We keep hearing the same thing from ventilation shops: they roll their own round duct from galvanised sheet, then lose time riveting and sealing the long seam. I want a straight seam resistance welder for them, about 60 machines a year. It has to take ducts from 100 to 1000 mm across and up to 1000 mm long, in 0.4 to 1.2 mm sheet, with the 6 mm lap their blanks are already cut for, give or take half a millimetre. A metre of seam should take no more than 35 seconds, and a shop should get 50 metre-long ducts an hour out of it. Zinc must not force them to stop and dress electrodes during a shift. One person should be able to run it; the heaviest duct is about 30 kg.

Their shops have 380 V three-phase at 50 Hz on 125 A fuses, 6 bar air on 8 mm hose (it can creep up to 8), and a chiller giving 20 L/min at 4 bar through G1/2 connections. Keep the machine within 2.5 x 1.2 m of floor, loose controls and supply lines aside, and under 900 kg. It gets moved on forks 40 mm thick. Opening a cabinet door or hitting the stop has to kill weld current and drives, and losing the cooling water must cut the weld.

We're an ordinary machine builder: saws, lathes, mills, sheet metal, welding, paint and assembly in house. Around us are foundries, forges, grinders, hardeners, platers, plastics moulders, coil winders and board assemblers, plus the usual catalogue suppliers.

# The design

**Two ducts set the layout**

The largest duct has to hang below its seam and clear the floor, so the weld line goes at 1013 mm. The smallest has to slide over everything on the inside of the seam. That means two arms reaching out of a cabinet, the lower one inside the duct, with the electrode wheels at the free end.

Bare copper wheels pick up zinc and need dressing. Dressing rollers would still wear the wheels away, and there is no room for one inside a 100 mm duct. I run a 2 mm copper wire between each wheel and the sheet instead, so each stretch of seam meets fresh wire. The same wire goes round the upper wheel, back to the cabinet and out again to the lower one, where its unused side meets the sheet. At 2 m/min a metre takes 30 s.

The duct moves and the wheels stay. A travelling head would have to drag the weld current, cooling water and wire along a metre of arm.

**Current**

I take 105 A from two phases: 380 x 105 = 40 kVA. With 64 primary turns and one secondary turn, that is 5.9 V and 6.7 kA. The core's limb is 120 x 160 mm, so the flux density is 380 / (4.44 x 50 x 64 x 0.0192) = 1.4 T. Fifty seams an hour is 42% weld time; I size for 50%, which heats like 74 A without a break.

A separate power unit would lengthen the 6.7 kA path and take floor. The transformer therefore stands just behind and below the arms' roots. The wheels reach 1204 mm out from the cabinet; the cabinet is 865 mm long, and the bracket for the incoming wire adds 198 mm.

Both conductors pass the front wall through one opening of 168 x 235 mm, filled with welded-in stainless 304. Mild steel between them would be magnetised by the weld current and heat up.

Getting 6.7 kA into a turning wheel is harder. Copper-graphite brushes at 25 A/cm2 need 268 cm2, and an 82 mm wheel has nothing like it. So each wheel turns round a water-cooled copper disc, with gallium-indium-tin in the 0.5 mm gap. Gallium attacks copper, so the wetted faces get 25 micrometres of nickel.

**Holding the lower arm**

I allow 2500 N between the wheels. As a plain cantilever from the wall, even a solid 50 x 61 mm brass arm would sag 2500 x 1163³ / (3 x 100,000 x 946,000) = 14 mm. Even a 90 mm round bar, which would almost fill the small duct, would sag 4 mm.

The lower arm therefore hangs from the upper one by a Z-shaped rail between the blank's two edges. Each edge runs in its own slot, 2 mm high, and the slots' roots overlap by 6 mm, which sets the lap. The web between them is 3 mm under the upper arm and thins to 0.6 mm at the exit, bringing the sheets together. Now only 278 mm of lower arm stands beyond the upper one: about 0.2 mm by the same sum, before the joints' own give.

The rail is 31CrMoV9, nitrided because sheet edges rub in it all day. G10 channels with 2 mm walls separate it from both arms; without them, current would bypass the weld. The arms are brass CW617N, as they are beam, conductor and water pipe at once.

The upper wheel sits in a holder that pivots 149 mm behind it. A 140 N/mm die spring pushes 123 mm above the pivot, so 2500 N at the wheel needs 3030 N, or 21.6 mm of compression. The head lifts 3 degrees, 7.8 mm at the wheel, against a 2.4 mm lap. That lift also releases the switch that starts the current. A shunt of 160 copper foils, 0.1 mm each, bridges the moving joint.

**Pushing the blank**

A carriage on two miniature rails, one on each flank of the lower arm, pushes the blank's rear edge. An air cylinder wouldn't hold pace with the wire, so I use a servo with a small roller chain along the upper arm. At the sprocket's 28.4 mm radius, 14 Nm gives 490 N and the 40 Nm peak 1410 N. That peak is more than a chain 25 should carry in service, so the controller must cap it.

Travel is 1052 mm. A metre-long blank starts 24 mm short of the wheels, and the carriage's stop face ends 28 mm past them. Two air jaws hold the rear edge in line, each at 410 N x 62 / 43.5 = about 580 N.

**Sixty a year**

That number doesn't pay for patterns or dies, so the shapes suit saw, laser, lathe and mill. The front wall is 20 mm plate, laser-cut, then bored and tapped on the portal mill; it carries arms, drives and wire system. The other walls are 6 mm. Making them 20 mm too would add some 170 kg and use up the slack in the mass limit. The doors and lid are folded sheet.

Waterways in the arms are straight, so they can be gun-drilled. Pockets get cutter radii. The Z-rail is slit with a form cutter, stress-relieved and nitrided, then ground on its seats. Pulleys, shafts and housings are turned C45. Core sheets are laser-cut or sheared, then bonded; the primary coils are wound and cast in epoxy.

Gearmotors, servo, linear guides, chain, bearings, cylinders, springs, valves, thyristors and switchgear are bought.

Assembly starts with the painted base and cabinet, then shafts and drives. Arms and Z-rail are joined on the bench, where their insulation can be tested, and bolted to the wall as one. The transformer is lowered in and its bars bolted. Carriage, head, wheels and chain follow, then pulleys, electrics, hoses and lid, and last the dancer's springs and the wire.

**Against the brief**

- *100 to 1000 mm across:* the small end is met; apart from what guides and welds the seam, the parts inside reach about 45 mm from the duct's axis, of 50. The large end is missed: it has 13 mm over the floor, but a duct hung from its seam sags out of round, in 1.2 mm sheet by about 0.467 x 0.0000924 x 500⁴ / (210,000 x 0.144) = 89 mm, and thinner sheet sags more. A roller cradle must carry its flanks; how high is to be tested.
- *1000 mm seam:* met, with 1052 mm of travel.
- *Sheet and lap:* 1.2 mm sheet fits the slots, and their roots set 6 mm. Weld strength and the half millimetre are to be tested.
- *35 s a metre:* the drives meet it at 30 s. Sound welds at that pace in 1.2 mm sheet are to be tested.
- *50 ducts an hour:* 72 s each, less 30 s of welding and 3 s of return, leaves 39 s for handling. To be tested.
- *No dressing in a shift:* the wire should do it; to be tested.
- *One operator:* missed for long, heavy ducts. Once the middle has passed the wheels, 30 kg puts up to 147 Nm on jaws that I estimate hold 13 Nm. A stand or a second person must carry it; the cradle has to be that stand, adjust in height to each diameter, and reach past the duct's middle.
- *Mains:* 105 A for the weld and at most 10 A for the drives make 115 A of 125: met if the control holds the weld to 105 A, which is to be measured.
- *Air:* met; the inlet takes the 8 mm hose, and the parts are rated for 8 bar or more.
- *Water:* the connections are G1/2; about 15.5 of the 20 L/min by estimate, to be measured.
- *Floor:* met at about 2270 x 1050 mm without the cradle, missed with it: at least 2270 + 500 + 28 - 41 = 2757 mm long and, if its rollers sit high on the flanks, over 1200 mm wide. May it stand outside the limit while in use? The coil that supplies the fresh wire isn't in the model yet either, and its place must be fixed.
- *Mass:* met by estimate, 750 kg dry without cradle, covers and finger guard, which must stay under the 150 kg that remain.
- *Forks:* met on a flat floor, with only 5 mm to spare: there are 45 mm under the lowest rails once the pedal's stowed lead is pulled out.
- *Stop and doors:* met in the circuit; they drop the weld and drive contactors. Everything ahead of those contactors stays live until the isolator is off, and the incoming cable even then. Breaker, weld contactor and isolator are therefore bought with touch-proof terminal covers; the small devices on the rails have recessed terminals.
- *Loss of water:* met in the circuit; a flow switch in each of three branches opens the weld contactor, even if a thyristor has failed short.

Three weak spots remain. Wheels, chain and pulleys are open, and the carriage returns at 355 mm/s, so that needs a proper risk assessment. Chain and pulleys must get fixed covers, the spool one that opens for emptying and then stops the drives, and the wheels a finger guard, all clear of the duct. The jaws pass 2.5 mm under the head, so how the finger guard lets them by has to be worked out. On the return, the controller limits the servo's torque so that a blocked carriage pushes with 75 N at most, too little to crush a hand; that is 75 x 0.0284 = 2.1 Nm at the sprocket, and is set on each machine with a force gauge. The blow of the moving carriage is to be measured. The jaws can pinch too: they open 3.5 mm, but 7 mm with the shims out for the smallest duct, so a way to keep fingertips out has to be found. The liquid metal depends on two small turning seals in each wheel, whose life is untested and must be proved on a rig before release. And the Z-rail's first screw takes an estimated 6 to 10 kN of its 14 kN preload, so tightening matters. Two sums are still owed before release: the preload left once the G10 under the screw's head has crept, and the fatigue strength of the rail's 3 mm web, which carries the same pull in bending between sharp slot roots.

**No cradle or guards yet**

The model that follows still lacks the cradle, the covers for chain and pulleys, the finger guard, the jaws' protection against pinching, and a place for the coil of fresh wire. All five hold up its release.

design.py (build123d, millimetres) builds the pieces and their assembly, and ends with product, the parts list, where each made piece names the folder of its shop programs. Its other words: bodies: what moves as one, the first standing still; joins: how the copies of a body hold; joints: a tree, each at 0 in the pose drawn; flexible: thin and springy; stops: copies that meet at the end of a range; loops: pins that close a linkage; couples: gears, screws, belts and cables; followers: pushed along until they touch; springs: their two ends; cables: drawn only; order: each copy with the way it comes from, and how far; show: about six seconds of the product at work; along: threaded on before the wire is fixed; yearly: how many are made in a year; spec: the ratings, loads, sizes and flows of such a product; drives: what moves each axis; tools: tool points with their payload; harnesses: wires and cables with their ends, holds and runs, cut to length; fills: oil, gas, sand, potting or vacuum in a vessel, not drawn. Part 1 of 8:

FILE: design.py
"""Straight seam welder with a copper wire electrode: ducts of 100 to 1000 mm, seams to 1000 mm, 40 kVA."""

import math
from contextlib import contextmanager
from itertools import accumulate, pairwise

from build123d import *


X, Y, Z = Vector(1, 0, 0), Vector(0, 1, 0), Vector(0, 0, 1)
SIDES = (-1, 1)
ORIGIN = [(0, 0, 0)]
CUT = Mode.SUBTRACT

# ---- Standard sizes
PITCH = {3: 0.5, 4: 0.7, 5: 0.8, 6: 1, 8: 1.25, 10: 1.5, 12: 1.75}
CLEARANCE = {3: 3.4, 4: 4.5, 5: 5.5, 6: 6.6, 8: 9, 10: 11, 12: 13.5}
COUNTERBORE = {3: 6.5, 4: 8, 5: 10, 6: 11, 8: 15, 10: 17.5, 12: 20}
CAP_HEAD = {3: (5.5, 2.5), 4: (7, 3), 5: (8.5, 4), 6: (10, 5), 8: (13, 6), 10: (16, 8), 12: (18, 10)}  # head, key
BUTTON_HEAD = {3: (5.7, 2), 4: (7.6, 2.5), 5: (9.5, 3), 6: (10.5, 4), 8: (14, 5)}  # head, key
HEXAGON = {4: (7, 2.8, 3.2), 5: (8, 3.5, 4.7), 6: (10, 4, 5.2), 8: (13, 5.3, 6.8), 10: (16, 6.4, 8.4), 12: (18, 7.5, 10.8)}  # flats, head, nut
WASHER = {5: (5.3, 10, 1), 6: (6.4, 12, 1.6), 8: (8.4, 16, 1.6), 10: (10.5, 20, 2), 12: (13, 24, 2.5)}
LOCK_WASHER = {6: (6.4, 11, 0.8), 8: (8.4, 15, 0.8)}  # DIN 6798, pressed flat
HEAVY_WASHER, WIDE_WASHER = (8.4, 21, 4), (10.5, 30, 2.5)  # DIN 7349; ISO 7093
BUSH_WALL, END_PLAY = 1.5, 0.1  # wall and flange of a flanged bush to ISO 3547; the play at each flange
CLINCH_HOLE = 5.4  # self-clinching nut M4
BOLT_FLANGE = {6: (14.2, 1.1, 6.6), 8: (18, 1.2, 8.1)}  # DIN 6921: flange, its edge, head
BEARING = {6903: (17, 21.2, 30, 7), 6001: (12, 17.1, 28, 8), 6201: (12, 18.4, 32, 10), 6003: (17, 22.8, 35, 10), 6005: (25, 32, 47, 12)}  # bore, inner ring, outside, width
G18, G12 = 9.73, 20.96  # pipe threads G1/8 and G1/2
PIPE = {G18: (0.907, 8.8, 8.5), G12: (1.814, 19, 14.5)}  # pitch, core hole, depth of a port
TIGHT, SNUG, SLIP = 0.01, 0.02, 0.02  # over size on a shaft k5; under size in a seat N7 or P9 and in a dowel's hole; under size on a shaft g6
DEVICE_HOLE = 22.3  # 22 mm panel devices
JIG_POINT = 118  # the angle of a twist drill's point
KEYWAY = {17: (5, 10.8), 25: (8, 15.8)}  # DIN 6885 hubs: width, and floor from the axis

# ---- Base; its pieces and the cabinet's have their zero on the floor under the front left edge
WIDTH, DEPTH, HEIGHT = 865, 640, 1225
BASE_FRONT, BASE_TOP = -185, 145
SKID_OUT, SKID_IN, SKID_CAP, SKID_PLATE, SOLE = -82, 18, 40, 10, 10
SKID_Y = (BASE_FRONT + SKID_PLATE, DEPTH - SKID_PLATE)
PAD, PAD_HOLE = (100, 75, 12), 32
PAD_Y = (SKID_Y[0] + PAD[1] / 2, SKID_Y[1] - PAD[1] / 2)
TUBE, BED_RAIL_HIGH = (60, 40, 4), 100
CROSS_RAIL_Y = (BASE_FRONT + 20, 20, DEPTH - 20)
LUG_Y = (40 + PAD[1] / 2, DEPTH - 40 - PAD[1] / 2)
CABINET_BOLTS = [(x, y) for x in (SKID_IN + PAD_HOLE, WIDTH - SKID_IN - PAD_HOLE) for y in LUG_Y]

# ---- Cabinet
FRONT_WALL, WALL, FLOOR, SHEET = 20, 6, 10, 2
LID_HIGH, LID_GAP, LID_SEAL, LID_LUG = 25, 2, 3, (40, 60)  # the seal is squeezed into the gap by a third
WALL_Z = (BASE_TOP, HEIGHT - LID_HIGH - LID_GAP)
LID_SCREWS = [(x, y) for x in (WALL + 20, WIDTH - WALL - 20) for y in (FRONT_WALL + 20, DEPTH - WALL - 20)]
DOOR_DEEP, DOOR_LAP, HINGE_OUT, HINGE_GAP, HINGE_PIN, LATCH_IN = 18, 15, 12, 7.5, 20, 37
SIDE_DOOR, SIDE_HINGE, SIDE_HINGES = (410, 555), (74.5, 190), (125, 433)  # width, height; y, z of the axis; heights on the door
REAR_DOOR, REAR_HINGE, REAR_HINGES = (495, 940), (WIDTH - HINGE_GAP, 215), (150, 790)  # it swings away from the water connections
SIDE_SWING, STAY_R, STAY, STAY_FOOT, STAY_PIN = 95, 90, (20, 5), (10, 50), (10, 20)  # the side door's stay curves round its hinge: radius; width and thickness
STAY_Z, STAY_END = SIDE_HINGE[1] + DOOR_LAP + 3, math.degrees(math.acos((HINGE_OUT + WALL + STAY_PIN[0] / 2) / STAY_R)) - SIDE_SWING
DOOR_FRAME_IN, DOOR_BAR, DOOR_SEAL = 4, 10, 10  # a frame of square bar stiffens each door, and carries foam that is squeezed to 7
LATCH_CAM, LATCH_SQUARE, LATCH_RAMP = (38, 10, 5), 7, 3.5  # reach, half width, thickness; the ramp rises more than the seal gives
LATCH_REACH = DOOR_DEEP + 1 + WALL + 0.1
LATCH_END = 0.5 - LATCH_REACH - LATCH_CAM[2]
BOND_STUD = (20, 1.5, 15)  # a weld stud's flange and length
BONDS = {"side": ((2, 480), (65, 300)), "rear": ((10.5, 900), (65, 1075))}  # on the wall and on the door: from the hinge, height
CONTROL_AT, CONTROL, CONTROL_DEEP = (355, 1015), (370, 236), 43
CONTROL_SCREWS = [(u, v * (CONTROL[1] / 2 - 11)) for u in (-162, 0, 162) for v in SIDES]
METER_AT, KNOBS = (0, 38), [(u, -32) for u in (-70, 0, 70)]  # current, on time, speed
RATING_AT, RATING = (402, 700), (192, 144)
RATING_SCREWS = [(u * (RATING[0] / 2 - 6), v * (RATING[1] / 2 - 6)) for u in SIDES for v in SIDES]
BUTTON_BOX_AT, BUTTON_BOX, BUTTON_PITCH = (690, 1148), (138, 68, 28, 65), 36  # length, height, base, base and lid
BUTTON_LID_SCREWS = [(u * 62, v * 27) for u in SIDES for v in SIDES]
BUTTON_BOX_SCREWS = [(-50, 22), (50, -22)]
ISOLATOR_AT, ISOLATOR = (150, 1088), (150, 200, 93)
ISOLATOR_SCREWS, ISOLATOR_WINDOW, ISOLATOR_POLES = [(-60, -80), (60, 80)], (48, 62), (20, 36, 25)  # half sizes; pitch, row, depth
REGULATOR_AT = (56, 267)
GAUGE_AT, REGULATOR_DEEP = (150, REGULATOR_AT[1]), 50
FILTER_AT, FILTER_PORT, FILTER_SCREWS = (105, 400), (20, 36), [(u * 12, 22) for u in SIDES]
DUMP_VALVE, DUMP_PLUG = (13, 40), 12  # half width, length
AIR_BLOCK_AT, AIR_BLOCK = (50, 168), (44, 38, 28)
AIR_PORTS, AIR_BLOCK_SCREWS = [(10, 9), (-10, 9), (0, -6)], [(u * 15, -11) for u in SIDES]  # clamp, whose elbow stands away from the door; release; supply
GLANDS_LEFT, GLAND_THREADS = [(105, 172), (225, 172), (70, 1060)], (12, 16, 12)  # pedal cable, earth lead, sheet switch
EARTH_BOLTS, WALL_EARTHS, SECONDARY_EARTH, SMALL_LUG = [(130, GLANDS_LEFT[1][0]), (730, 470), (835, 520)], [(270, 948), (320, 930)], (-45, 180), 1.5  # outer lead, mains, plate; secondary, core
VALVE_AT, VALVE, VALVE_PORTS, VALVE_SCREWS = (210, 65), (35, 66, 22), (-9, 9), [(-10, -25), (-10, 25)]
MAINS_GLAND, MAINS_THREAD, GLAND_PITCH = (785, 185), 50, 1.5
MAINS_BUNDLE, WELD_CABLE, CLEAT = 25, 10, (12, 2.2, 1.6, 10)  # diameters; a cleat's width, lined band, foot, and screw from the cable
FAN_AT, FAN, FAN_SCREWS = (192, 480), (120, 25), [(u * 52.5, v * 52.5) for u in SIDES for v in SIDES]
DRAINS, DRAIN = [(170, 500), (400, 440), (400, 140)], (12, 50)  # slots in the floor let a leak run out
DOOR_SWITCHES, DOOR_SWITCH_SCREWS, DOOR_PLUNGER = {"side": (430, SIDE_HINGE[1] + DOOR_LAP), "rear": (680, REAR_HINGE[1] + DOOR_LAP)}, [(u * 12, -7.5) for u in SIDES], (0, 14, -32)
MANIFOLDS, MANIFOLD = [(140, 250), (140, 330)], (150, 35, 35)  # supply, return
MANIFOLD_PLUG, FLOW_SWITCH, FLOW_LEAD = (MANIFOLD[0] / 2, 0, 19.5), 40, (0, -18, 14)
MANIFOLD_OUTLETS, MANIFOLD_SCREWS = (-40, 0, 40), [(u * 62, v * 11) for u, v in ((-1, 1), (1, -1))]
NIPPLE, STRAINER, BALL_VALVE, BALL, INLET_BORE = 40, 66, 54, (25, 24), 15  # lengths; the ball and its place
POST_X, POST_Y, POST_TOP = (395, 825), 400, 1150
PLATE_AT, PLATE = (610, 685), (450, 880, 3)
PLATE_HOLE_AT, PLATE_HOLE = (150, 40), 40  # for the motors' cables
PLATE_SCREWS = [(x - PLATE_AT[0], v) for x in POST_X for v in (-425, 0, 425)]

# ---- Switchgear: places on the mounting plate; width, height, depth; rows of terminals as poles, pitch, level
TERMINAL_PITCH, DUCT, DUCT_SLOT, SLOT_PITCH, SLOT_POLES, MAINS_LEVEL, CONTROL_LEVEL, SIGNAL_LEVEL = 6.2, (30, 50), 12, 25, 8, 18, 38, 57
DRIVE_ROWS = [(4, 5, MAINS_LEVEL), (8, 5, CONTROL_LEVEL), (4, 5, 75)]
SWITCHGEAR = {
    "Main breaker": ([(-150, 335)], (100, 130, 68), [(4, 25, 42), (4, 25, MAINS_LEVEL)]),
    "Contactor": ([(-20, 335)], (120, 158, 132), [(3, 37, 95), (2, 8, MAINS_LEVEL), (2, 8, CONTROL_LEVEL)]),
    "Inverter": ([(-150, 120), (-50, 120)], (72, 142, 130), [*DRIVE_ROWS, (3, 3.5, SIGNAL_LEVEL)]),
    "Servo amplifier": ([(25, 124)], (45, 150, 140), [*DRIVE_ROWS, (4, 5, 112), (7, 3.5, SIGNAL_LEVEL)]),
}
DIN_RAILS, DIN_LENGTH, DIN_SCREWS, DUCTS = (-97, -254), 390, (-185, 185), (-5, -188)
RAIL_GEAR = {
    "Drive breaker": ([(-150, DIN_RAILS[0])], (72, 82, 70), [(4, 18, 28)]),
    "Drive contactor": ([(-89, DIN_RAILS[0])], (45, 77, 95), [(3, 10, MAINS_LEVEL), (2, 8, CONTROL_LEVEL)]),
    "Control supply": ([(-28, DIN_RAILS[0])], (40, 90, 100), [(4, TERMINAL_PITCH, MAINS_LEVEL), (4, TERMINAL_PITCH, CONTROL_LEVEL)]),
    "Safety relay": ([(22, DIN_RAILS[0])], (22.5, 99, 114), [(4, 5, CONTROL_LEVEL), (1, 5, MAINS_LEVEL)]),
    "Cooling relay": ([(45, DIN_RAILS[0])], (16, 78, 66), [(2, 8, CONTROL_LEVEL)]),  # contact above, coil below
    "Sequence controller": ([(123, DIN_RAILS[0])], (130, 90, 75), [(20, TERMINAL_PITCH, CONTROL_LEVEL), (24, 3.5, SIGNAL_LEVEL)]),
    "Terminal strip": ([(-63, DIN_RAILS[1]), (88, DIN_RAILS[1])], (149, 48, 56), [(24, TERMINAL_PITCH, CONTROL_LEVEL)]),
    "Earth terminals": ([(-175, DIN_RAILS[1])], (41, 48, 42), [(4, 10, MAINS_LEVEL)]),
}
FRONTS = {  # toggles and keys that stand out, and windows that are sunk: spans across and up, height
    "Main breaker": [(14, 22, 4), (6, (2, 12), 22)],
    "Contactor": [(20, 12, -2), ((-52, -30), 30, 3), ((30, 52), 30, 3)],
    "Inverter": [(24, (20, 38), -1), *[((u - 6, u + 6), (v - 4, v + 4), 1.5) for u in (-18, 0, 18) for v in (-8, 6)]],
    "Servo amplifier": [(17, (30, 44), -1), *[((u - 3, u + 3), (18, 24), 1.5) for u in (-12, -4, 4, 12)]],
    "Drive breaker": [(34, (0, 7), 10)],
    "Drive contactor": [(8, 5, -2)],
    "Sequence controller": [((-55, 5), 15, -1), *[((u - 5, u + 5), (v - 4, v + 4), 1.5) for u in (20, 35, 50) for v in (-7, 7)]],
}
SENSOR_AT, SENSOR, SENSOR_EYE, SENSOR_SCREWS = (125, 335), (50, 30, 62), 36, [(u * 31, 0) for u in SIDES]
COLD_PLATE_AT, COLD_PLATE = (120, -375), (130, 70, 20)
THYRISTOR_TOP, THYRISTOR_POLES, THYRISTOR_LINK, GATE_TABS = 30, (23, 0, -23), 3, [(-41, v * 12, 16) for v in SIDES]
COLD_PLATE_PLUG = (-28, -COLD_PLATE[1] / 2, COLD_PLATE[2] / 2)
COLD_PLATE_SCREWS, THYRISTOR_SCREWS = [(u * 57, 0) for u in SIDES], [(u * 40, 0) for u in SIDES]
SPLASH_GUARD, SPLASH_GUARD_SCREWS = ((49, 125), 50, 2), [(57, v * 27) for v in SIDES]  # span, half width, thickness
BOARD_AT, BOARD, STANDOFF, MAINS_SOCKET = (-100, -375), (160, 100, 1.6), 12, -60
BOARD_SCREWS = [(u * (BOARD[0] / 2 - 5), v * (BOARD[1] / 2 - 5)) for u in SIDES for v in SIDES]
BOARD_SOCKETS = {  # nets by pin
    "J1": ["+24V", "0V", "WELD", "READY", "SPEED", "CT1", "CT2"],
    "J2": ["+5V", "0V", "HEAT", "TIME", "PACE", "VIN", "METER", "0V"],
    "J3": ["3L1", "3L2"],
    "J4": ["G1", "K1"],
    "J5": ["G2", "K2"],
}

# ---- Transformer, about the middle of its core
CORE_AT = (192, 285, 770)
LIMB, YOKE, STACK, WINDOW = 120, 60, 160, (130, 75)
CORE_HALF = LIMB / 2 + WINDOW[1] + YOKE
FORMER, BARRIER, SECONDARY_THICK, SECONDARY_WIDE, PRIMARY_BUILD = 4, 4, 20, 64, 46
PRIMARY_LONG = (WINDOW[0] - SECONDARY_THICK) / 2 - 2 * BARRIER
EYE = (LIMB + 2 * FORMER, STACK + 2 * FORMER)
CORE_PLATE, CORE_FRAME, FRAME_WINDOW = 15, (130, CORE_HALF + 33), (70, CORE_HALF + 3)  # thickness; half sizes
BEARER_X, BEARER, FRAME_BAR = 100, (60, 40, 5), CORE_HALF + 18
TIE_RODS = [(u * BEARER_X, v * FRAME_BAR) for u in SIDES for v in SIDES]
FOOT_BOLTS = [(u * BEARER_X, v * (CORE_HALF + 49)) for u in SIDES for v in SIDES]
COIL_TOP, STRIP, PRIMARY_TURNS, COIL_LEADS = EYE[1] / 2 + PRIMARY_BUILD, (10, 4), 32, (-55, -20, 20, 55)
TERMINAL_POST, LUG = (30, COIL_TOP - STACK / 2 - CORE_PLATE), 3
SHIELD, PILLAR, PILLARS = (85, (15, FRAME_BAR + 30), 3), 60, [(u * 79, FRAME_BAR - 8) for u in SIDES]  # half width, span and thickness
SECONDARY_TOP, SECONDARY_EDGE, THERMAL_SWITCH = EYE[1] / 2 + SECONDARY_WIDE, EYE[0] / 2 + SECONDARY_WIDE, (45, 180)
SECONDARY_PORTS = [(0, y, -SECONDARY_TOP) for y in (-108, -80, 80, 108)]  # in the order of the flow; all lie under the windings, and a leak falls to the floor
SECONDARY_CROSS, SECONDARY_PLUG = SECONDARY_TOP - 18, (7, 8)  # height of the cross bores; diameter and length of their plugs
CORE_EARTH = (BEARER_X, -110)
BAR, BAR_START, TONGUE_END = (20, 80), 55, 125
SHIELD_SLOT = (SECONDARY_THICK / 2 + 1, BAR[1] + 12)  # round the secondary's tab: half width and end
BAR_X = CORE_AT[0] + SECONDARY_THICK / 2
LOWER_BAR_Z, UPPER_BAR_Z = 1010, 1100
TAB_BOLTS, TONGUE_BOLTS = (25, 65), (72, 106)
BAR_FOIL, BAR_PACK, BAR_HOLE = 0.5, BAR[0] / 2, 13  # a bar is two packs of foil; the holes give 1.5 mm each way at either end

# ---- Arms; each has its zero on its axis, level with the cabinet's left wall
LANE, RETURN_LANE = 65, 52  # the wire's planes before the front wall
WIRE, WHEEL_X, WELD_Z, WHEEL_R = 2, -1163, 1013, 41
LOWER_Z, UPPER_WHEEL_Z, UPPER_Z = WELD_Z - WHEEL_R - WIRE / 2, WELD_Z + WHEEL_R + WIRE / 2, 1062
LOWER_D, LOWER_TOP, LOWER_END = 64, 29, 13
UPPER_D, UPPER_FLAT, UPPER_X = 76, 33, (-885, 235)
FORK, FORK_GAP, SPINDLE = 25, 15, 17  # half widths; diameter
CAP, CAP_SCREW, CAP_GAP = (17, 40), 14.5, 0.3
CLOCK_PIN, CLOCK_PIN_X = (3, 10), -4.5  # turns the spindle's ports square to the fork's: the pin, and its tip from the axis
CAP_Y = (FORK + FORK_GAP) / 2
WATER_BORE, UPPER_WATER = 5, (16, 7)  # the upper arm's waterways: off the middle, bore
LOWER_PORTS = [(LOWER_END, v * 18.5, 0) for v in SIDES]
UPPER_PORTS = [(UPPER_X[1], v * UPPER_WATER[0], 0) for v in SIDES]
ARCH_PORTS = [(-754, v * UPPER_WATER[0], 26) for v in SIDES]
WIRE_GROOVE = (4, 9)
ROLLER_R, ROLLER_GAP, ROLLER_BORE, LOWER_ROLLER = 12, 6, 8.1, (-1084, -22)
RAIL_X, RAIL = (-1135, LOWER_END), (15, 10)  # mini rail 15
RAIL_Z = 9  # leaves 5 mm between the rails' threads and the gun-drilled waterways
RAIL_HOLES = [RAIL_X[0] + 14 + 40 * k for k in range(29)]
BLOCK, BLOCK_HOLES, BUFFER = (59, 32, 16), 25, (9, 2.5)  # mini block 15, long
Z_RAIL_X, Z_RAIL_HALF, Z_NOSE_TOP = (-1125, -148), 13, 11
Z_RAIL_Z, Z_LINER = (-18, 20), (2, 10)  # the rail's two seats; wall and height of the channels that insulate it from both arms
Z_SEAT_X, Z_GROOVE_HALF, Z_GROOVE_END = (Z_RAIL_X[0] + 24, UPPER_X[0] + 5), Z_RAIL_HALF + Z_LINER[0], Z_RAIL_X[1] + 8
Z_GROOVE_Z = (WELD_Z + Z_RAIL_Z[0] - Z_LINER[0] - LOWER_Z, WELD_Z + Z_RAIL_Z[1] + Z_LINER[0] - UPPER_Z)
LAP, SLOT, WEB, WEB_Z = 6, 2, (0.6, 3), 1  # the web at the exit and under the upper arm, and its middle over the lower wire
SLOT_ROOT, SLOT_FLARE = 0.4, (20, 8)  # the root's corners; past the lap a slot opens so many degrees down and up, and the edge can tilt toward its clamp
Z_SCREW, Z_GRIP, Z_SLEEVE = (8, 55), 9, (11, 24, 3)  # thread and length; length in the rail; the sleeve's hole, counterbore and flange
Z_SCREW_SEAT = Z_SCREW[1] - Z_GRIP - HEAVY_WASHER[2] - Z_SLEEVE[2]  # from the rail to a counterbore's floor
Z_LOWER_SCREWS = [(x, 0) for x in (-1030, -860, -825, -790, -725, -560, -370, -180)]  # on the line of the weld force, and close where it peels
Z_UPPER_SCREWS = [(x, 0) for x in (-820, -792, -726, -640, -525, -410, -295, -180)]
ARM_ROWS = (-16, 16)
ROOT_BOLTS = [(x, v) for x in (26, 155, 215) for v in ARM_ROWS]
CHEEK_BOLTS = [(x, v) for x in (-858, -700) for v in ARM_ROWS]
SHUNT_BOLTS = [(y, v) for y in (-11, 11) for v in ARM_ROWS]
ROOT_PLATE, ROOT_PLATE_X, ROOT_PLATE_Z = 8, (122, 278), 841
ROOT_PLATE_SCREWS = [(ROOT_PLATE_X[0] + 12, ROOT_PLATE_Z + 12), (ROOT_PLATE_X[1] - 12, ROOT_PLATE_Z + 12)]
INSERT_X, INSERT_Z, INSERT_CORNER, WELD_GAP = (88, 256), (930, 1165), 15, 0.3  # one opening in the iron for both conductors
BUS_X, LOWER_BUS_Z, UPPER_BUS_Z, UPPER_BUS_OUT = (140, UPPER_X[1]), (972, 1022), (1102, 1142), 66
LINK_HALF, LINK_SCREWS, LINK_BOLTS = 20, (-65, -35, -5), (-10, 10)
LOWER_BUS_BOLTS = [(222, sum(LOWER_BUS_Z) / 2 + v * 14) for v in SIDES]  # hold the lower arm's tail to the wall
UPPER_LINK_BOLTS = [(x, (UPPER_FLAT - LANE - ROOT_PLATE) / 2) for x in (175, 200)]

# ---- Wheels, about their middle
WHEEL_HALF, WHEEL_RIM, WHEEL_HUB, WHEEL_GROOVE = 14.5, 7, 24, 2.2  # half widths; radius; the groove takes wire of 2.0 to 2.2
STATOR, STATOR_RING, METAL_GAP = (54, 7), 1.5, 0.5
CAVITY = (STATOR[0] / 2 + METAL_GAP, STATOR[1] / 2 + METAL_GAP)
RING_DUCT, DUCT_OFFSET, STATOR_BORE = (4.4, 4.5), 3.3, 4
SEAL_LAND, SEAL_Z, BEARING_Z, SLEEVE_D = 20, (4.8, 6.7), 7.5, 33
SLEEVE_RELIEF, WHEEL_SHIM = (26.5, 0.3), (21, 0.5)  # diameter and depth, clear of the inner ring; diameter and thickness, from that ring to the fork
SEAL_ROOM, TURNING_SEAL_ROOM, SEAL_LEAD = 1.2, 1.35, (1.1, 20)  # a cord of 1.5 is squeezed by a fifth, and by a tenth where it turns; the lead-in's length and angle
BARRIER_NICKEL, METAL_FILL = 25, 2  # micrometres on all that the gallium wets; millilitres in a wheel
COVER_THREAD, COVER_SPIGOT, FILLER_AT = (62, 1), 57, (0, 20.5)
PORT_SEAL, PORT_SEAL_X = 8.4, (7.4, 8.6)  # recess; its floors in the spindle and in the fork

# ---- Head, about its pivot
PIVOT_X, PIVOT_D, HEAD_LIFT = -1014, 25, 3
HEAD_WHEEL = (WHEEL_X - PIVOT_X, UPPER_WHEEL_Z - UPPER_Z)
HOLDER_HALF, HOLDER_Z, HOLDER_BACK = UPPER_FLAT - BUSH_WALL - END_PLAY, (-32, 35), 34
CHEEK, CHEEK_SINK, PIVOT_SEAT, SHUNT_SHIELD_X = 36, 16, 24, 16  # the wheel moves 0.1 sideways at 2500 N
HEAD_ROLLER = (-89, 18)
RETURN_ROOF, SHUNT_EYE = 47, 20  # over the returning wire, which rises to 45 in the shunt and 42 under the post at full lift; the shunt's hole
HOLDER_PORTS = [(-50, v * CAP_Y, HOLDER_Z[1]) for v in SIDES]
LEVER_SCREWS = [(x, v * 22) for x in (-4, 22) for v in SIDES]
SHUNT_X, SHUNT, SHUNT_Z, SHUNT_CLAMP = (HOLDER_BACK, UPPER_X[0] - PIVOT_X), (16, 60), (-31, 98), 6
SHUNT_R = (SHUNT_X[1] - SHUNT_X[0]) / 2
LEVER_FOOT, ROD_PIN = 88, (36, 123)
ROD_STROKE = ROD_PIN[0] * (math.cos(math.radians(HEAD_LIFT)) - 1) + ROD_PIN[1] * math.sin(math.radians(HEAD_LIFT))
SPRING_POST_X, SPRING_POST_TOP, SPRING_POST_TOE = (192, 230), 148, (164, 78)
SPRING_POST_SCREWS = [(178, v * 11) for v in SIDES]
SPRING_FITTED, FORCE_NUT, STOP_NUT = 91, (46, 19), (48, 33)
FORCE_THREAD, STOP_THREAD, ROD_BUSH = (16, 1.5), 10, (12, 14, 25)
ROD_EYE, ROD_SHOULDER, ROD_LAND = 15, SPRING_POST_X[0] - ROD_PIN[0] - round(ROD_STROKE, 1), SPRING_POST_X[1] - ROD_PIN[0] - 9
ROD_END = SPRING_POST_X[1] - ROD_PIN[0] + STOP_NUT[1]
TRIP_Z, SHEET_SWITCH_AT, PLUNGER_STROKE = 234, (-33, 226), 1.5
SHEET_SWITCH_HOLES = [(SHEET_SWITCH_AT[0], SHEET_SWITCH_AT[1] + v * 12.7) for v in SIDES]
GANTRY_Y, GANTRY_THICK, GANTRY_SCREWS = 9, 6, [(203, -12), (219, -12)]

# ---- Carriage, about the cylinders' station
CARRIAGE_X, CARRIAGE_Z, BLOCK_X = -778, 977, 62
BLOCK_Z = LOWER_Z + RAIL_Z - CARRIAGE_Z
SIDE_Y, SIDE_X, SIDE_Z = (FORK + BLOCK[2], FORK + BLOCK[2] + 12), (-42, 88), (-74, 26)
BLOCK_SCREWS = [(BLOCK_X + u * BLOCK_HOLES / 2, BLOCK_Z + v * BLOCK_HOLES / 2) for u in SIDES for v in SIDES]
SIDE_MID = sum(SIDE_Y) / 2
SHIM_X, SHIM_HALF, SHIM, BLOCK_BUSH, BLOCK_SINK = 30, 18.5, 1, (5, 8, 1.5), 3.5  # the bush's hole, counterbore and flange
TIE, TIE_END, TIE_SCREWS, TIE_JACK = 12, 80, (-30, -11, 11, 28, 66), (0, SIDE_MID)  # the long screw forces the tie off the sides
ANVIL_X, ANVIL_Y, ANVIL_STOP, ANVIL_STEP = (-56, -14), (15.5, 25), 40, 36
GRIP_Y, CROWN, ANVIL_FALL, FINGER = 18.5, 3, 35, (32, 14)  # anvil and jaw meet crown to crown; degrees of the anvil's flank; the finger's outer face and top
SHEET_LEVEL = {-1: 0.5, 1: -0.3}  # undersides of the front and the rear edge at the grips, as a duct of 1000 passes the wheels
ANVIL_SHIMS = {"Thick anvil shim": 2, "Medium anvil shim": 1, "Thin anvil shim": 0.5}  # 3.5 for ducts from 600, 3 for 400, 2.5 for 250, 2 for 200, 1.5 for 150, 1 for 125, none for 100
ANVIL_SOLE = SIDE_Z[1] + sum(ANVIL_SHIMS.values())
ANVIL_TOP = {side: WELD_Z + z - CARRIAGE_Z for side, z in SHEET_LEVEL.items()}
ANVIL_SCREWS = (-35, -21)
JAW_PIVOT, JAW_HALF, ROD_EYE_NECK = (62, 25), 10, (12, 14.5)
JAW_STROKE, JAW_SHUT = 10, 5  # the cylinder's stroke, which reaches an anvil without shims, and what it takes with all of them
CYLINDER_Z, CYLINDER_Y, CYLINDER = -37, 86, (45, 44)
CYLINDER_SCREWS, CYLINDER_PORTS = [(u * 17, v * 17) for u in SIDES for v in SIDES], (9, 35)
BRACKET_SCREWS = [(u * 19, z) for u in SIDES for z in (3, -65)]
ANCHOR_SCREWS, ANCHOR_GRIP, ANCHOR_PAD, ANCHOR_LEG = (-21, 0), (167, 193), 5, 10
TRAVEL = (RAIL_HOLES[0] + (BUFFER[0] + BLOCK[0]) / 2 - CARRIAGE_X - BLOCK_X, RAIL_HOLES[-1] - (BUFFER[0] + BLOCK[0]) / 2 - CARRIAGE_X - BLOCK_X)

# ---- Carriage drive: chain 25
CHAIN_PITCH, CHAIN_BUSH, CHAIN_HIGH, CHAIN_WIDE, CHAIN_INSIDE, TEETH, SPAN_LINKS = 6.35, 3.3, 5.8, 7.8, 3.2, 28, 221
SPROCKET_R = CHAIN_PITCH / 2 / math.sin(math.pi / TEETH)
CHAIN_RATIO = 360 / (TEETH * CHAIN_PITCH)  # degrees a mm
CHAIN_OUT, CHAIN_SPAN = 108, SPAN_LINKS * CHAIN_PITCH
CHAIN_LINKS, CHAIN_PIN = (-CHAIN_PITCH, CHAIN_PITCH), (3, 16)  # the links that anchor and dog take; the dog, which only works a switch, has a solid pin in each
LINK_PLATE, LINK_PIN = (2.4, 3.2, 5), 2.3  # an outer plate's faces from the chain's middle, and its height
CHAIN_LUG, CHAIN_LUG_HOLE, CHAIN_LUG_DROP = (5.6, 10.7), 7.15, 4.75  # attachment K-1 of chain 25: width and reach; its hole; its sole under the pins
ANCHOR_X = PIVOT_X + 65.5 * CHAIN_PITCH - CARRIAGE_X
ANCHOR_LINKS = [(ANCHOR_X + x, LANE - CHAIN_OUT, UPPER_Z - SPROCKET_R - CARRIAGE_Z) for x in CHAIN_LINKS]
CHAIN_LUG_SCREWS = [(x, y + side * CHAIN_LUG_HOLE, z - CHAIN_LUG_DROP) for x, y, z in ANCHOR_LINKS for side in SIDES]
CHAIN_FLANGE, CHAIN_BEARINGS = 12, (12, CHAIN_OUT - 26)
SPROCKET_AT = (PIVOT_X + CHAIN_SPAN, UPPER_Z)
CHAIN_RAIL_X, CHAIN_RAIL_SCREWS = (-846, 255), [(x, 10) for x in (-820, -590, -360, -130, 100)]
DOG_X, DOG_Y, DOG_Z, DOG_GROOVE = PIVOT_X + 137.5 * CHAIN_PITCH, (-9, 7), (25.5, 41.5), (16.5, 20.5)
SERVO_PLATE, TAKE_UP = (40, 37, 10), 7  # the whole drive slides in the wall to tighten the chain
JACK_X = (SERVO_PLATE[0] + TAKE_UP + 1, SERVO_PLATE[0] + TAKE_UP + 11)
JACK_SCREWS = [(sum(JACK_X) / 2, v * 13) for v in SIDES]
SWITCH_PLATE_X, SWITCH_PLATE_SCREWS = (BUS_X[0], 280), (152, 200)
END_SWITCH_AT, JUNCTION_AT = (200, 1125), (165, 1124)

# ---- Wire system: x, z on the front wall, and the radius on which the wire runs
SMALL_R, MEDIUM_R, CAPSTAN_R, DANCER_R, DRUM_R = 26, 31, 40, 48, 50
CAPSTAN_VEE, VEE_FLOOR = 50, 1  # the capstan's groove: degrees between its flanks, and the width of its floor
PULLEY_SEAT, PULLEY_BORE = BEARING[6201][2] - SNUG, 28  # housing seat 6201 and its shoulder
LEAD_PULLEY, TOP_RETURN, LOW_RETURN = (531, 1062), (474, 1073), (312, 963)
CAPSTAN_AT, WRAP_PULLEY, DRUM_AT, SPOOL_AT = (455, 897), (358, 892), (678, 947), (733, 515)
ENTRY_PULLEY, BRAKE_PULLEYS, TENSION_AT = (986, 1052), [(891, 1052), (891, 967)], (992, 964)
GUIDE_AT, GUIDE_TAIL = (ENTRY_PULLEY[0] + MEDIUM_R, 905), 47
BRACKET_END, BRACKET_Z, BRACKET_PLATE = 1063, (895, 1095), 10
BRACKET_BOLTS = [(55, z) for z in (920, 1010, 1075)]
BUSH_HOLE, BUSH_FLANGE = 16, 3
DRUM_D, DRUM_CUP, DRUM_OUT, DRUM_SEAT, DRUM_COVER = 108, 68, (56, 105), 74, 7
DRUM_RIB, DRUM_RIBS = 3, [LANE + 7 + 9 * k for k in range(4)]
SPOOL_D, SPOOL_OUT, SPOOL_FLANGE = 325, (37, 146), 4
SPOOL_CORE, SPOOL_TAPER = (178, 4), 10  # the core's back end and wall; degrees a side, so that a knock frees the coil
SPOOL_WEB, HUB_D, HUB_FLANGE, HUB_DISC, HUB_SPIGOT = 10, 45, (90, 10), 4, 55
HUB_FACE = SPOOL_OUT[1] - SPOOL_WEB - HUB_DISC
HOUSING_NOSE, HOUSING_FLANGE, HOUSING_D = 28, 12, 62
CAPSTAN_END, SPOOL_END, WORM_BOX_IN, TORQUE_ARM = 80, 140, 96, 115
DANCER_AT, DANCER_OUT, DANCER_SWING = (180, 398), (38, 50), (-32, 22)  # from slack to taut
DANCER_TRIPS, DANCER_STORE, YOKE_TURN = (-27, 12), 5.4, 0.94  # where the spool starts, and where it stops with 60 mm of wire in hand; mm of wire, and degrees of the yoke, a degree
DANCER_PIN, DANCER_COLLAR, DANCER_SEAT, DANCER_HUB = 20, (32, 3), 23, (40, 34)  # the bushes' bore; the hub and its spigot
DANCER_JOURNALS = (DANCER_COLLAR[1] + BUSH_WALL + END_PLAY, 44)  # the faces of the hub
DANCER_NOSE = DANCER_JOURNALS[1] + BUSH_WALL + END_PLAY
HAND_HOLE_AT, HAND_HOLE, HAND_COVER = (130, 210), 60, (96, 6)
STUD_FLAT = (4.5, LANE + 11.5)  # keeps a brake washer from turning: from the axis, and its start
STUDS = {  # the bearing's lane, and the lengths before it and behind the wall
    "Pulley stud": (LANE, 13, 38),
    "Return stud": (RETURN_LANE, 13, 38),
    "Long stud": (LANE, 46, 38),
    "Drum stud": (LANE, DRUM_SEAT + 18 - LANE, 38),
    "Dancer stud": (LANE - DANCER_OUT[1], 13, 30),
}
DANCER_PULLEY, DANCER_YOKE = (-160, 73), (-65, -68)  # from the pivot; the springs' arm shortens as they stretch, so the wire keeps 205 to 230 N between the switches
STRIKER, STOP_R, STOP_ANGLE, STOP_BUFFER = 8, 65, 220, (16, 26, 8)  # the stop's place from the pivot; bore, outside and length of its buffer
DANCER_STOP, BUFFER_SEAT = tuple(Vector(STOP_R, 0).rotate(Axis.Z, STOP_ANGLE))[:2], DANCER_OUT[0] - STOP_BUFFER[2] - 0.5
FIXED_YOKE, YOKE_OUT, YOKE_THICK, YOKE_HOLE_X = (815, 203), 60, 3, 31
YOKE_JOURNAL, YOKE_PLAY, SPRING_WIRE = 15, 0.3, 2.5  # the lever's yoke swivels, and stays square to the springs
SPRING_ROWS = (-50, -36, -22, 22, 36, 50)
SPRING_RUN = Vector(*FIXED_YOKE) - Vector(*DANCER_AT) - Vector(*DANCER_YOKE)
SPRING_SLOPE, HOOK_X = math.degrees(math.atan2(SPRING_RUN.Y, SPRING_RUN.X)), YOKE_HOLE_X + 5.7
SLACK_SWITCH_AT, TAUT_SWITCH_AT = (180, 482), (252, 376)
SWITCH_HOLES, SWITCH_LEVER, END_LEVER = [(-10.5, 16), (10.5, 72)], 48, 26
CABLE_HOLES = [(172, 604), (388, 378), (120, 1132)]  # slack switch, taut switch, junction box
HOSE_HOLES = [(72, 968), (104, 968), (290, UPPER_Z), (316, UPPER_Z)]
PEDAL_AT, PEDAL_TURN = (27, -235), -6
PEDAL_COIL = (150, 170, 200, 3)  # the pedal is stowed, and the lead that takes it to the work lies under the cabinet: x, y, diameter, turns

# ---- Hoses: tube 8 x 5 in push-in fittings
HOSE, HOSE_GRIP, COIL_D = (8, 5), 14, 62
FITTING_LONG, TEE_LONG, BRANCH = 18, 34, (15, 22)  # a branch's height on the stem, and its reach
FILTER_HOSES = [(FILTER_AT[0] + y, FILTER_AT[1]) for y in (-FILTER_PORT[0] - BRANCH[0], FILTER_PORT[0] + DUMP_VALVE[1] + BRANCH[0])]  # through the right wall
RECOIL = {  # upper tail, the four poles of the coil's spine, turns, angle of the first turn, lower tail
    "Clamp": ([(-738, -150, 886), (-710, -122, 868)], [(-709, -140, 845), (-460, -85, 536), (-295, -35, 385), (-133, 8, 240)], 18.5, 110, [(-135, 38, 228), (-92, 44, 242), (-53, 41, 228)]),
    "Release": ([(-738, -200, 880), (-722, -252, 822)], [(-694, -228, 802), (-597, -180, 581), (-402, -135, 373), (-187, -88, 284)], 13, 285, [(-194, -56, 245), (-165, -22, 203), (-105, 40, 180)]),
}


# ---- Places
def facing(at, normal, x_dir=None):
    """A place whose z stands on a face."""
    normal = Vector(normal)
    return Plane(origin=at, x_dir=x_dir or (Y if abs(normal.X) > 0.9 else X), z_dir=normal).location


def on_front(at, out=0):
    return facing((at[0], -out, at[1]), -Y)


def on_left(at, out=0):
    return facing((-out, *at), -X, -Y)


def on_right(at, out=0):
    return facing((WIDTH + out, *at), X)


def on_rear(at, out=0):
    return facing((at[0], DEPTH + out, at[1]), Y, -X)


def spot(place, *point):
    return (place * Pos(*point)).position


def spots(place, points, z=0):
    return [spot(place, u, v, z) for u, v in points]


def level(points, z):
    return [(u, v, z) for u, v in points]


def circle(d, count, start=0):
    return [(d / 2 * math.cos(a), d / 2 * math.sin(a)) for a in (math.radians(start + 360 * k / count) for k in range(count))]


HOME = Location()
LOWER, UPPER, WELD = Pos(0, -LANE, LOWER_Z), Pos(0, -LANE, UPPER_Z), Pos(0, -LANE, WELD_Z)
HEAD, CARRIAGE, CORE = Pos(PIVOT_X, -LANE, UPPER_Z), Pos(CARRIAGE_X, -LANE, CARRIAGE_Z), Pos(*CORE_AT)
DANCER, SPROCKET = on_front(DANCER_AT), on_front(SPROCKET_AT)
PANEL = facing((PLATE_AT[0], POST_Y + TUBE[0] / 2 + PLATE[2], PLATE_AT[1]), Y, -X)
SLACK_SWITCH, TAUT_SWITCH = on_front(SLACK_SWITCH_AT), on_front(TAUT_SWITCH_AT) * Rot(Z=-90)
END_SWITCH = on_front(END_SWITCH_AT, UPPER_BUS_OUT + ROOT_PLATE) * Rot(Z=-90)
HOUSING_SCREWS, CHAIN_HOUSING_SCREWS = circle(90, 4), [(u * 14, v * 29) for u in SIDES for v in SIDES]
HAND_COVER_SCREWS = circle(80, 4)
WORM_BOX_SCREWS, PLANETARY_SCREWS = circle(85, 4, 45), circle(52, 4, 45)  # worm box 050; planetary 60
CAPSTAN_SCREWS, DRUM_SCREWS, THUMB_SCREWS, HUB_SCREWS = circle(60, 4, 45), circle(84, 4, 88), circle(112, 2, 77), circle(68, 4, 45)
FLOOR_CLEAT = facing((770, 370, BASE_TOP + FLOOR), Z, -Y)  # the cleats of all 35 mm2 wiring, x along the cable
MAINS_CLEATS = [facing((WIDTH - WALL, 250, z), -X, Z) for z in (400, 630, 860)]
PLATE_CLEATS = [PANEL * Pos(206, v) * Rot(Z=90) for v in (170, -36, -220)]
FEED_CLEATS = [facing((330, DEPTH - WALL, z), -Y, Z) for z in (420, 590, 760)]
RETURN_CLEATS = [facing((x, DEPTH - WALL, 1175), -Y, -X) for x in (460, 220)]


def cleat_screws(cleats, d, piece=HOME):
    """Where cleats of this diameter are screwed to the piece that stands at this place."""
    return [spot(piece.inverse() * cleat, 0, d / 2 + CLEAT[3], 0) for cleat in cleats]


# ---- Features, for use inside BuildPart
def block(x, y, z, mode=Mode.ADD):
    """A box between limits; a single number is a half width."""
    x, y, z = (sorted(v) if isinstance(v, tuple) else (-v, v) for v in (x, y, z))
    with Locations((x[0], y[0], z[0])):
        Box(x[1] - x[0], y[1] - y[0], z[1] - z[0], align=Align.MIN, mode=mode)


def boss(d, points, way, length, mode=Mode.ADD):
    with Locations(*[facing(p, way) for p in points]):
        Cylinder(d / 2, length, align=(Align.CENTER, Align.CENTER, Align.MIN), mode=mode)


def drill(d, points, way, depth):
    boss(d, points, way, depth, CUT)


def blind(d, points, way, depth, point=140):
    """Drilled holes that end in the drill's point."""
    drill(d, points, way, depth)
    with Locations(*[facing(Vector(p) + way * depth, way) for p in points]):
        Cone(d / 2, 0, d * round(0.5 / math.tan(math.radians(point / 2)), 3), align=(Align.CENTER, Align.CENTER, Align.MIN), mode=CUT)


def tap(m, points, way, depth, run_out=3):
    """Blind threads, with the core hole some pitches deeper."""
    drill(m, points, way, depth)
    blind(round(m - PITCH[m], 1), points, way, depth + run_out * PITCH[m])


def port(points, way, thread=G18):
    """Ports with a pipe thread to ISO 228."""
    pitch, core, depth = PIPE[thread]
    drill(thread, points, way, depth)
    blind(core, points, way, round(depth + 2.5 * pitch))


def slot(d, points, way, depth, along):
    """Oblong holes, each from its point by the vector along."""
    for point in points:
        with BuildSketch(Plane(facing(Vector(point) + along / 2, way, along)), mode=Mode.PRIVATE) as sketch:
            SlotCenterToCenter(along.length, d)
        extrude(sketch.sketch, depth, mode=CUT)


def clear(m, points, way, depth, sink=0):
    """Clearance holes, counterbored by sink."""
    drill(CLEARANCE[m], points, way, depth)
    if sink:
        drill(COUNTERBORE[m], points, way, sink)


def countersink(m, points, way, depth):
    clear(m, points, way, depth)
    with Locations(*[facing(p, way) for p in points]):
        Cone(1.12 * m, m / 2, 0.62 * m, align=(Align.CENTER, Align.CENTER, Align.MIN), mode=CUT)


def prism(axis, span, outline, mode=Mode.ADD):
    """An outline extruded along an axis; its points are (y, z), (x, z) or (x, y), with a third number for a corner's radius."""
    low, high = sorted(span) if isinstance(span, tuple) else (-span, span)
    plane = {"x": Plane.YZ.offset(low), "y": Plane.XZ.offset(-high), "z": Plane.XY.offset(low)}[axis]
    with BuildSketch(plane, mode=Mode.PRIVATE) as sketch:
        Polygon(*[p[:2] for p in outline], align=None)
        for u, v, radius in (p for p in outline if len(p) == 3):
            fillet(sketch.vertices().sort_by_distance((u, v, 0))[0], radius)
    extrude(sketch.sketch, high - low, dir=plane.z_dir, mode=mode)


def oblong(u, v, radius=0):
    """A rectangle's outline between limits; a single number is a half width."""
    u, v = (w if isinstance(w, tuple) else (-w, w) for w in (u, v))
    return [(a, b, radius) if radius else (a, b) for a, b in ((u[0], v[0]), (u[1], v[0]), (u[1], v[1]), (u[0], v[1]))]


def symmetric(half):
    """An outline from its right half."""
    return half + [(-u, *rest) for u, *rest in half[::-1]]


def turned(profile, mode=Mode.ADD):
    """A profile of (radius, z) revolved about z."""
    with BuildSketch(Plane.XZ, mode=Mode.PRIVATE) as sketch:
        Polygon(*[p[:2] for p in profile], align=None)
        for r, z, radius in (p for p in profile if len(p) == 3):
            fillet(sketch.vertices().sort_by_distance((r, z, 0))[0], radius)
    revolve(sketch.sketch, Axis.Z, mode=mode)


def steps_outline(start, steps, edge, way):
    """Radius and z along steps of (diameter, end), with the standing edges chamfered; way is 1 outside and -1 in a bore."""
    outline, sizes = [], [None, *[d for d, _ in steps], None]
    for before, (d, end), after in zip(sizes, steps, sizes[2:]):
        first, last = (edge and (other is None or way * (d - other) > 3 * edge) for other in (before, after))
        outline += [(d / 2 - way * edge, start), (d / 2, start + edge)] if first else [(d / 2, start)]
        outline += [(d / 2, end - edge), (d / 2 - way * edge, end)] if last else [(d / 2, end)]
        start = end
    return outline


def stepped(start, steps, bore=0, edge=0.5):
    """A shaft or bush along z from start; steps are (diameter, end), and the bore is a diameter or such steps."""
    end = steps[-1][1]
    inside = steps_outline(start, bore if isinstance(bore, list) else [(bore, end)], min(edge, 0.5) if bore else 0, -1)
    turned(steps_outline(start, steps, edge, 1) + inside[::-1])


def hexagon(flats, span, mode=Mode.ADD):
    prism("z", span, circle(flats / math.cos(math.pi / 6), 6), mode)


def keyseat(d, width, depth, span):
    """A closed seat for a round-ended key, on the +y side of a shaft along z."""
    with BuildSketch(Plane.XZ.offset(depth - d / 2), mode=Mode.PRIVATE) as sketch:
        with Locations((0, sum(span) / 2)):
            SlotOverall(span[1] - span[0], width - SNUG, rotation=90)
    extrude(sketch.sketch, -depth, mode=CUT)


def keyway(d, span):
    """On the +y side of a hub's bore."""
    block(KEYWAY[d][0] / 2, (0, KEYWAY[d][1]), span, CUT)


def box_tube(axis, span, wide, high):
    prism(axis, span, oblong(wide / 2, high / 2, 1.5 * TUBE[2]))
    prism(axis, span, oblong(wide / 2 - TUBE[2], high / 2 - TUBE[2], TUBE[2] / 2), CUT)


def pan(wide, high, deep):
    """A folded pan with its rim on z = 0 and its face at z = deep."""
    bend = 2 * SHEET
    for axis, half, long in (("y", wide / 2, high / 2), ("x", high / 2, wide / 2)):
        inner = half - SHEET
        prism(axis, long - bend - 0.5, [(-half, 0), (-half, deep, bend), (half, deep, bend), (half, 0), (inner, 0), (inner, deep - SHEET, SHEET), (-inner, deep - SHEET, SHEET), (-inner, 0)])
        for side in SIDES:
            flange, length = (side * inner, side * half), long - SHEET - 0.3
            block(*((flange, length) if axis == "y" else (length, flange)), (0, deep - bend - 0.5))


# ---- Base
def make_skid_sole():
    with BuildPart() as p:
        block((SKID_OUT, SKID_IN), SKID_Y, (PAD[2], PAD[2] + SOLE))
        clear(12, [(SKID_OUT + PAD_HOLE, y, PAD[2]) for y in PAD_Y], Z, SOLE)
    return p.part


def make_skid_web():
    with BuildPart() as p:
        block((SKID_IN - SKID_PLATE, SKID_IN), SKID_Y, (PAD[2] + SOLE, BASE_TOP - SKID_PLATE))
    return p.part


def make_skid_cap():
    with BuildPart() as p:
        block((SKID_IN - SKID_CAP, SKID_IN), SKID_Y, (BASE_TOP - SKID_PLATE, BASE_TOP))
    return p.part


def make_skid_gusset():
    with BuildPart() as p:
        prism("y", (0, SKID_PLATE), [(SKID_OUT, 0), (SKID_IN, 0), (SKID_IN, BASE_TOP), (SKID_IN - SKID_CAP, BASE_TOP), (SKID_OUT, PAD[2] + SOLE)])
    return p.part


def make_pad():
    """A foot under a skid, and a lug for the cabinet's bolt."""
    with BuildPart() as p:
        block((0, PAD[0]), PAD[1] / 2, (0, PAD[2]))
        drill(12, [(PAD_HOLE, 0, 0)], Z, PAD[2])
    return p.part

def make_cross_rail():
    with BuildPart() as p:
        box_tube("x", (SKID_IN, WIDTH - SKID_IN), TUBE[1], TUBE[0])
    return p.part


def make_bed_rail():
    with BuildPart() as p:
        box_tube("x", (SKID_IN, WIDTH - SKID_IN), TUBE[1], BED_RAIL_HIGH)
    return p.part


# ---- Cabinet
def make_floor():
    with BuildPart() as p:
        block((WALL, WIDTH - WALL), (FRONT_WALL, DEPTH - WALL), (0, FLOOR))
        clear(12, level(CABINET_BOLTS, 0), Z, FLOOR)
        drill(8, level(EARTH_BOLTS, 0), Z, FLOOR)
        drill(4, spots(Pos(*VALVE_AT), VALVE_SCREWS), Z, FLOOR)
        drill(5, cleat_screws([FLOOR_CLEAT], MAINS_BUNDLE, Pos(0, 0, BASE_TOP)), -Z, FLOOR)
        slot(DRAIN[0], level(DRAINS, 0), Z, FLOOR, DRAIN[1] * X)
    return p.part


def in_insert(at):
    return INSERT_X[0] < at[0] < INSERT_X[1] and INSERT_Z[0] < at[1] < INSERT_Z[1]


def lined_holes(insert):
    """The holes for bushes and grommets that lie in the front wall's insert, or those that lie round it."""
    bolts = [LEAD_PULLEY, TOP_RETURN, LOW_RETURN, WRAP_PULLEY, DRUM_AT, *LOWER_BUS_BOLTS, *[(x, UPPER_Z + v) for x, v in ROOT_BOLTS]]
    for d, holes in ((BUSH_HOLE, [*bolts, *HOSE_HOLES, BUTTON_BOX_AT]), (12, CABLE_HOLES)):
        drill(d, [on_front(at).position for at in holes if in_insert(at) == insert], Y, FRONT_WALL)


def make_wall_insert():
    """Non-magnetic, so that the weld current doesn't heat the arms' root. It is welded in from both sides, ground flush and painted over"""
    with BuildPart() as p:
        prism("y", (0, FRONT_WALL), oblong(INSERT_X, INSERT_Z, INSERT_CORNER))
        for low, high in (LOWER_BUS_Z, UPPER_BUS_Z):
            prism("y", (0, FRONT_WALL), oblong((BUS_X[0] - 5, BAR_X + 5), (low - 5, high + 5), 6), CUT)
        lined_holes(True)
    return p.part


def make_front_wall():
    """Carries the arms, the drives and the wire system."""
    front, inside, (left, right), (sill, lintel) = on_front((0, 0)), -FRONT_WALL, INSERT_X, INSERT_Z
    with BuildPart() as p:
        block((0, WIDTH), (0, FRONT_WALL), WALL_Z)
        prism("y", (0, FRONT_WALL), oblong((left - WELD_GAP, right + WELD_GAP), (sill, lintel + 2 * WELD_GAP), INSERT_CORNER), CUT)  # the insert stands on the sill
        lined_holes(False)
        drill(HAND_HOLE, spots(front, [HAND_HOLE_AT]), Y, FRONT_WALL)  # before the jaw valve's hoses
        drill(HOUSING_D, spots(front, [CAPSTAN_AT, SPOOL_AT]), Y, FRONT_WALL)
        slot(40, spots(front, [SPROCKET_AT]), Y, FRONT_WALL, TAKE_UP * X)
        slot(CLEARANCE[6], spots(SPROCKET, CHAIN_HOUSING_SCREWS), Y, FRONT_WALL, TAKE_UP * X)
        tap(8, [s for at in (CAPSTAN_AT, SPOOL_AT) for s in spots(on_front(at), HOUSING_SCREWS, inside)], -Y, 15, 2)
        tap(5, spots(SPROCKET, JACK_SCREWS, inside), -Y, 12)
        tap(6, spots(front, WALL_EARTHS, inside), -Y, 12)
        tap(6, spots(front, ROOT_PLATE_SCREWS), Y, 12)
        drill(DANCER_PIN, [DANCER.position], Y, FRONT_WALL)
        clear(10, spots(DANCER, [DANCER_STOP]), Y, FRONT_WALL)
        tap(5, spots(on_front(HAND_HOLE_AT), HAND_COVER_SCREWS), Y, 9)
        drill(10, spots(front, [FIXED_YOKE]), Y, FRONT_WALL)
        tap(4, spots(SLACK_SWITCH, SWITCH_HOLES) + spots(TAUT_SWITCH, SWITCH_HOLES) + spots(on_front(BUTTON_BOX_AT), BUTTON_BOX_SCREWS), Y, 10)
        tap(3, spots(on_front(RATING_AT), RATING_SCREWS), Y, 7)
    return p.part


def door_opening(hinge, door, hand):
    """hand: the way along the wall from the hinge to the door."""
    middle, half = hinge[0] + hand * (HINGE_GAP + door[0] / 2), door[0] / 2 - DOOR_LAP
    return oblong((middle - half, middle + half), (hinge[1] + DOOR_LAP, hinge[1] + door[1] - DOOR_LAP), 8)


def make_left_wall():
    (y, z), outside = CONTROL_AT, on_left(AIR_BLOCK_AT)
    with BuildPart() as p:
        block((0, WALL), (FRONT_WALL, DEPTH), WALL_Z)
        prism("x", (0, WALL), door_opening(SIDE_HINGE, SIDE_DOOR, 1), CUT)
        prism("x", (0, WALL), oblong((y - 120, y + 120), (z - 70, z + 80), 8), CUT)  # behind the control panel
        drill(15.5, spots(outside, AIR_PORTS), X, WALL)
        for at, thread in zip(GLANDS_LEFT, GLAND_THREADS):
            drill(thread, [(0, *at)], X, WALL)
        drill(5, spots(outside, AIR_BLOCK_SCREWS), X, WALL)
        drill(4, spots(on_left(DOOR_SWITCHES["side"]), DOOR_SWITCH_SCREWS), X, WALL)
    return p.part


def make_right_wall():
    y, z = ISOLATOR_AT
    with BuildPart() as p:
        block((-WALL, 0), (FRONT_WALL, DEPTH), WALL_Z)
        drill(6, [(0, *at) for at in BRACKET_BOLTS], -X, WALL)
        prism("x", (-WALL, 0), [(y + u, z + v, r) for u, v, r in oblong(*ISOLATOR_WINDOW, 8)], CUT)
        clear(6, [(0, y + u, z + v) for u, v in ISOLATOR_SCREWS], -X, WALL)
        drill(36.5, [(0, *REGULATOR_AT), (0, *GAUGE_AT)], -X, WALL)
        drill(12, [(0, *at) for at in FILTER_HOSES], -X, WALL)
        drill(4, [(0, FILTER_AT[0] + u, FILTER_AT[1] + v) for u, v in FILTER_SCREWS], -X, WALL)
        drill(5, cleat_screws(MAINS_CLEATS, MAINS_BUNDLE, Pos(WIDTH, 0)), X, WALL)
    return p.part
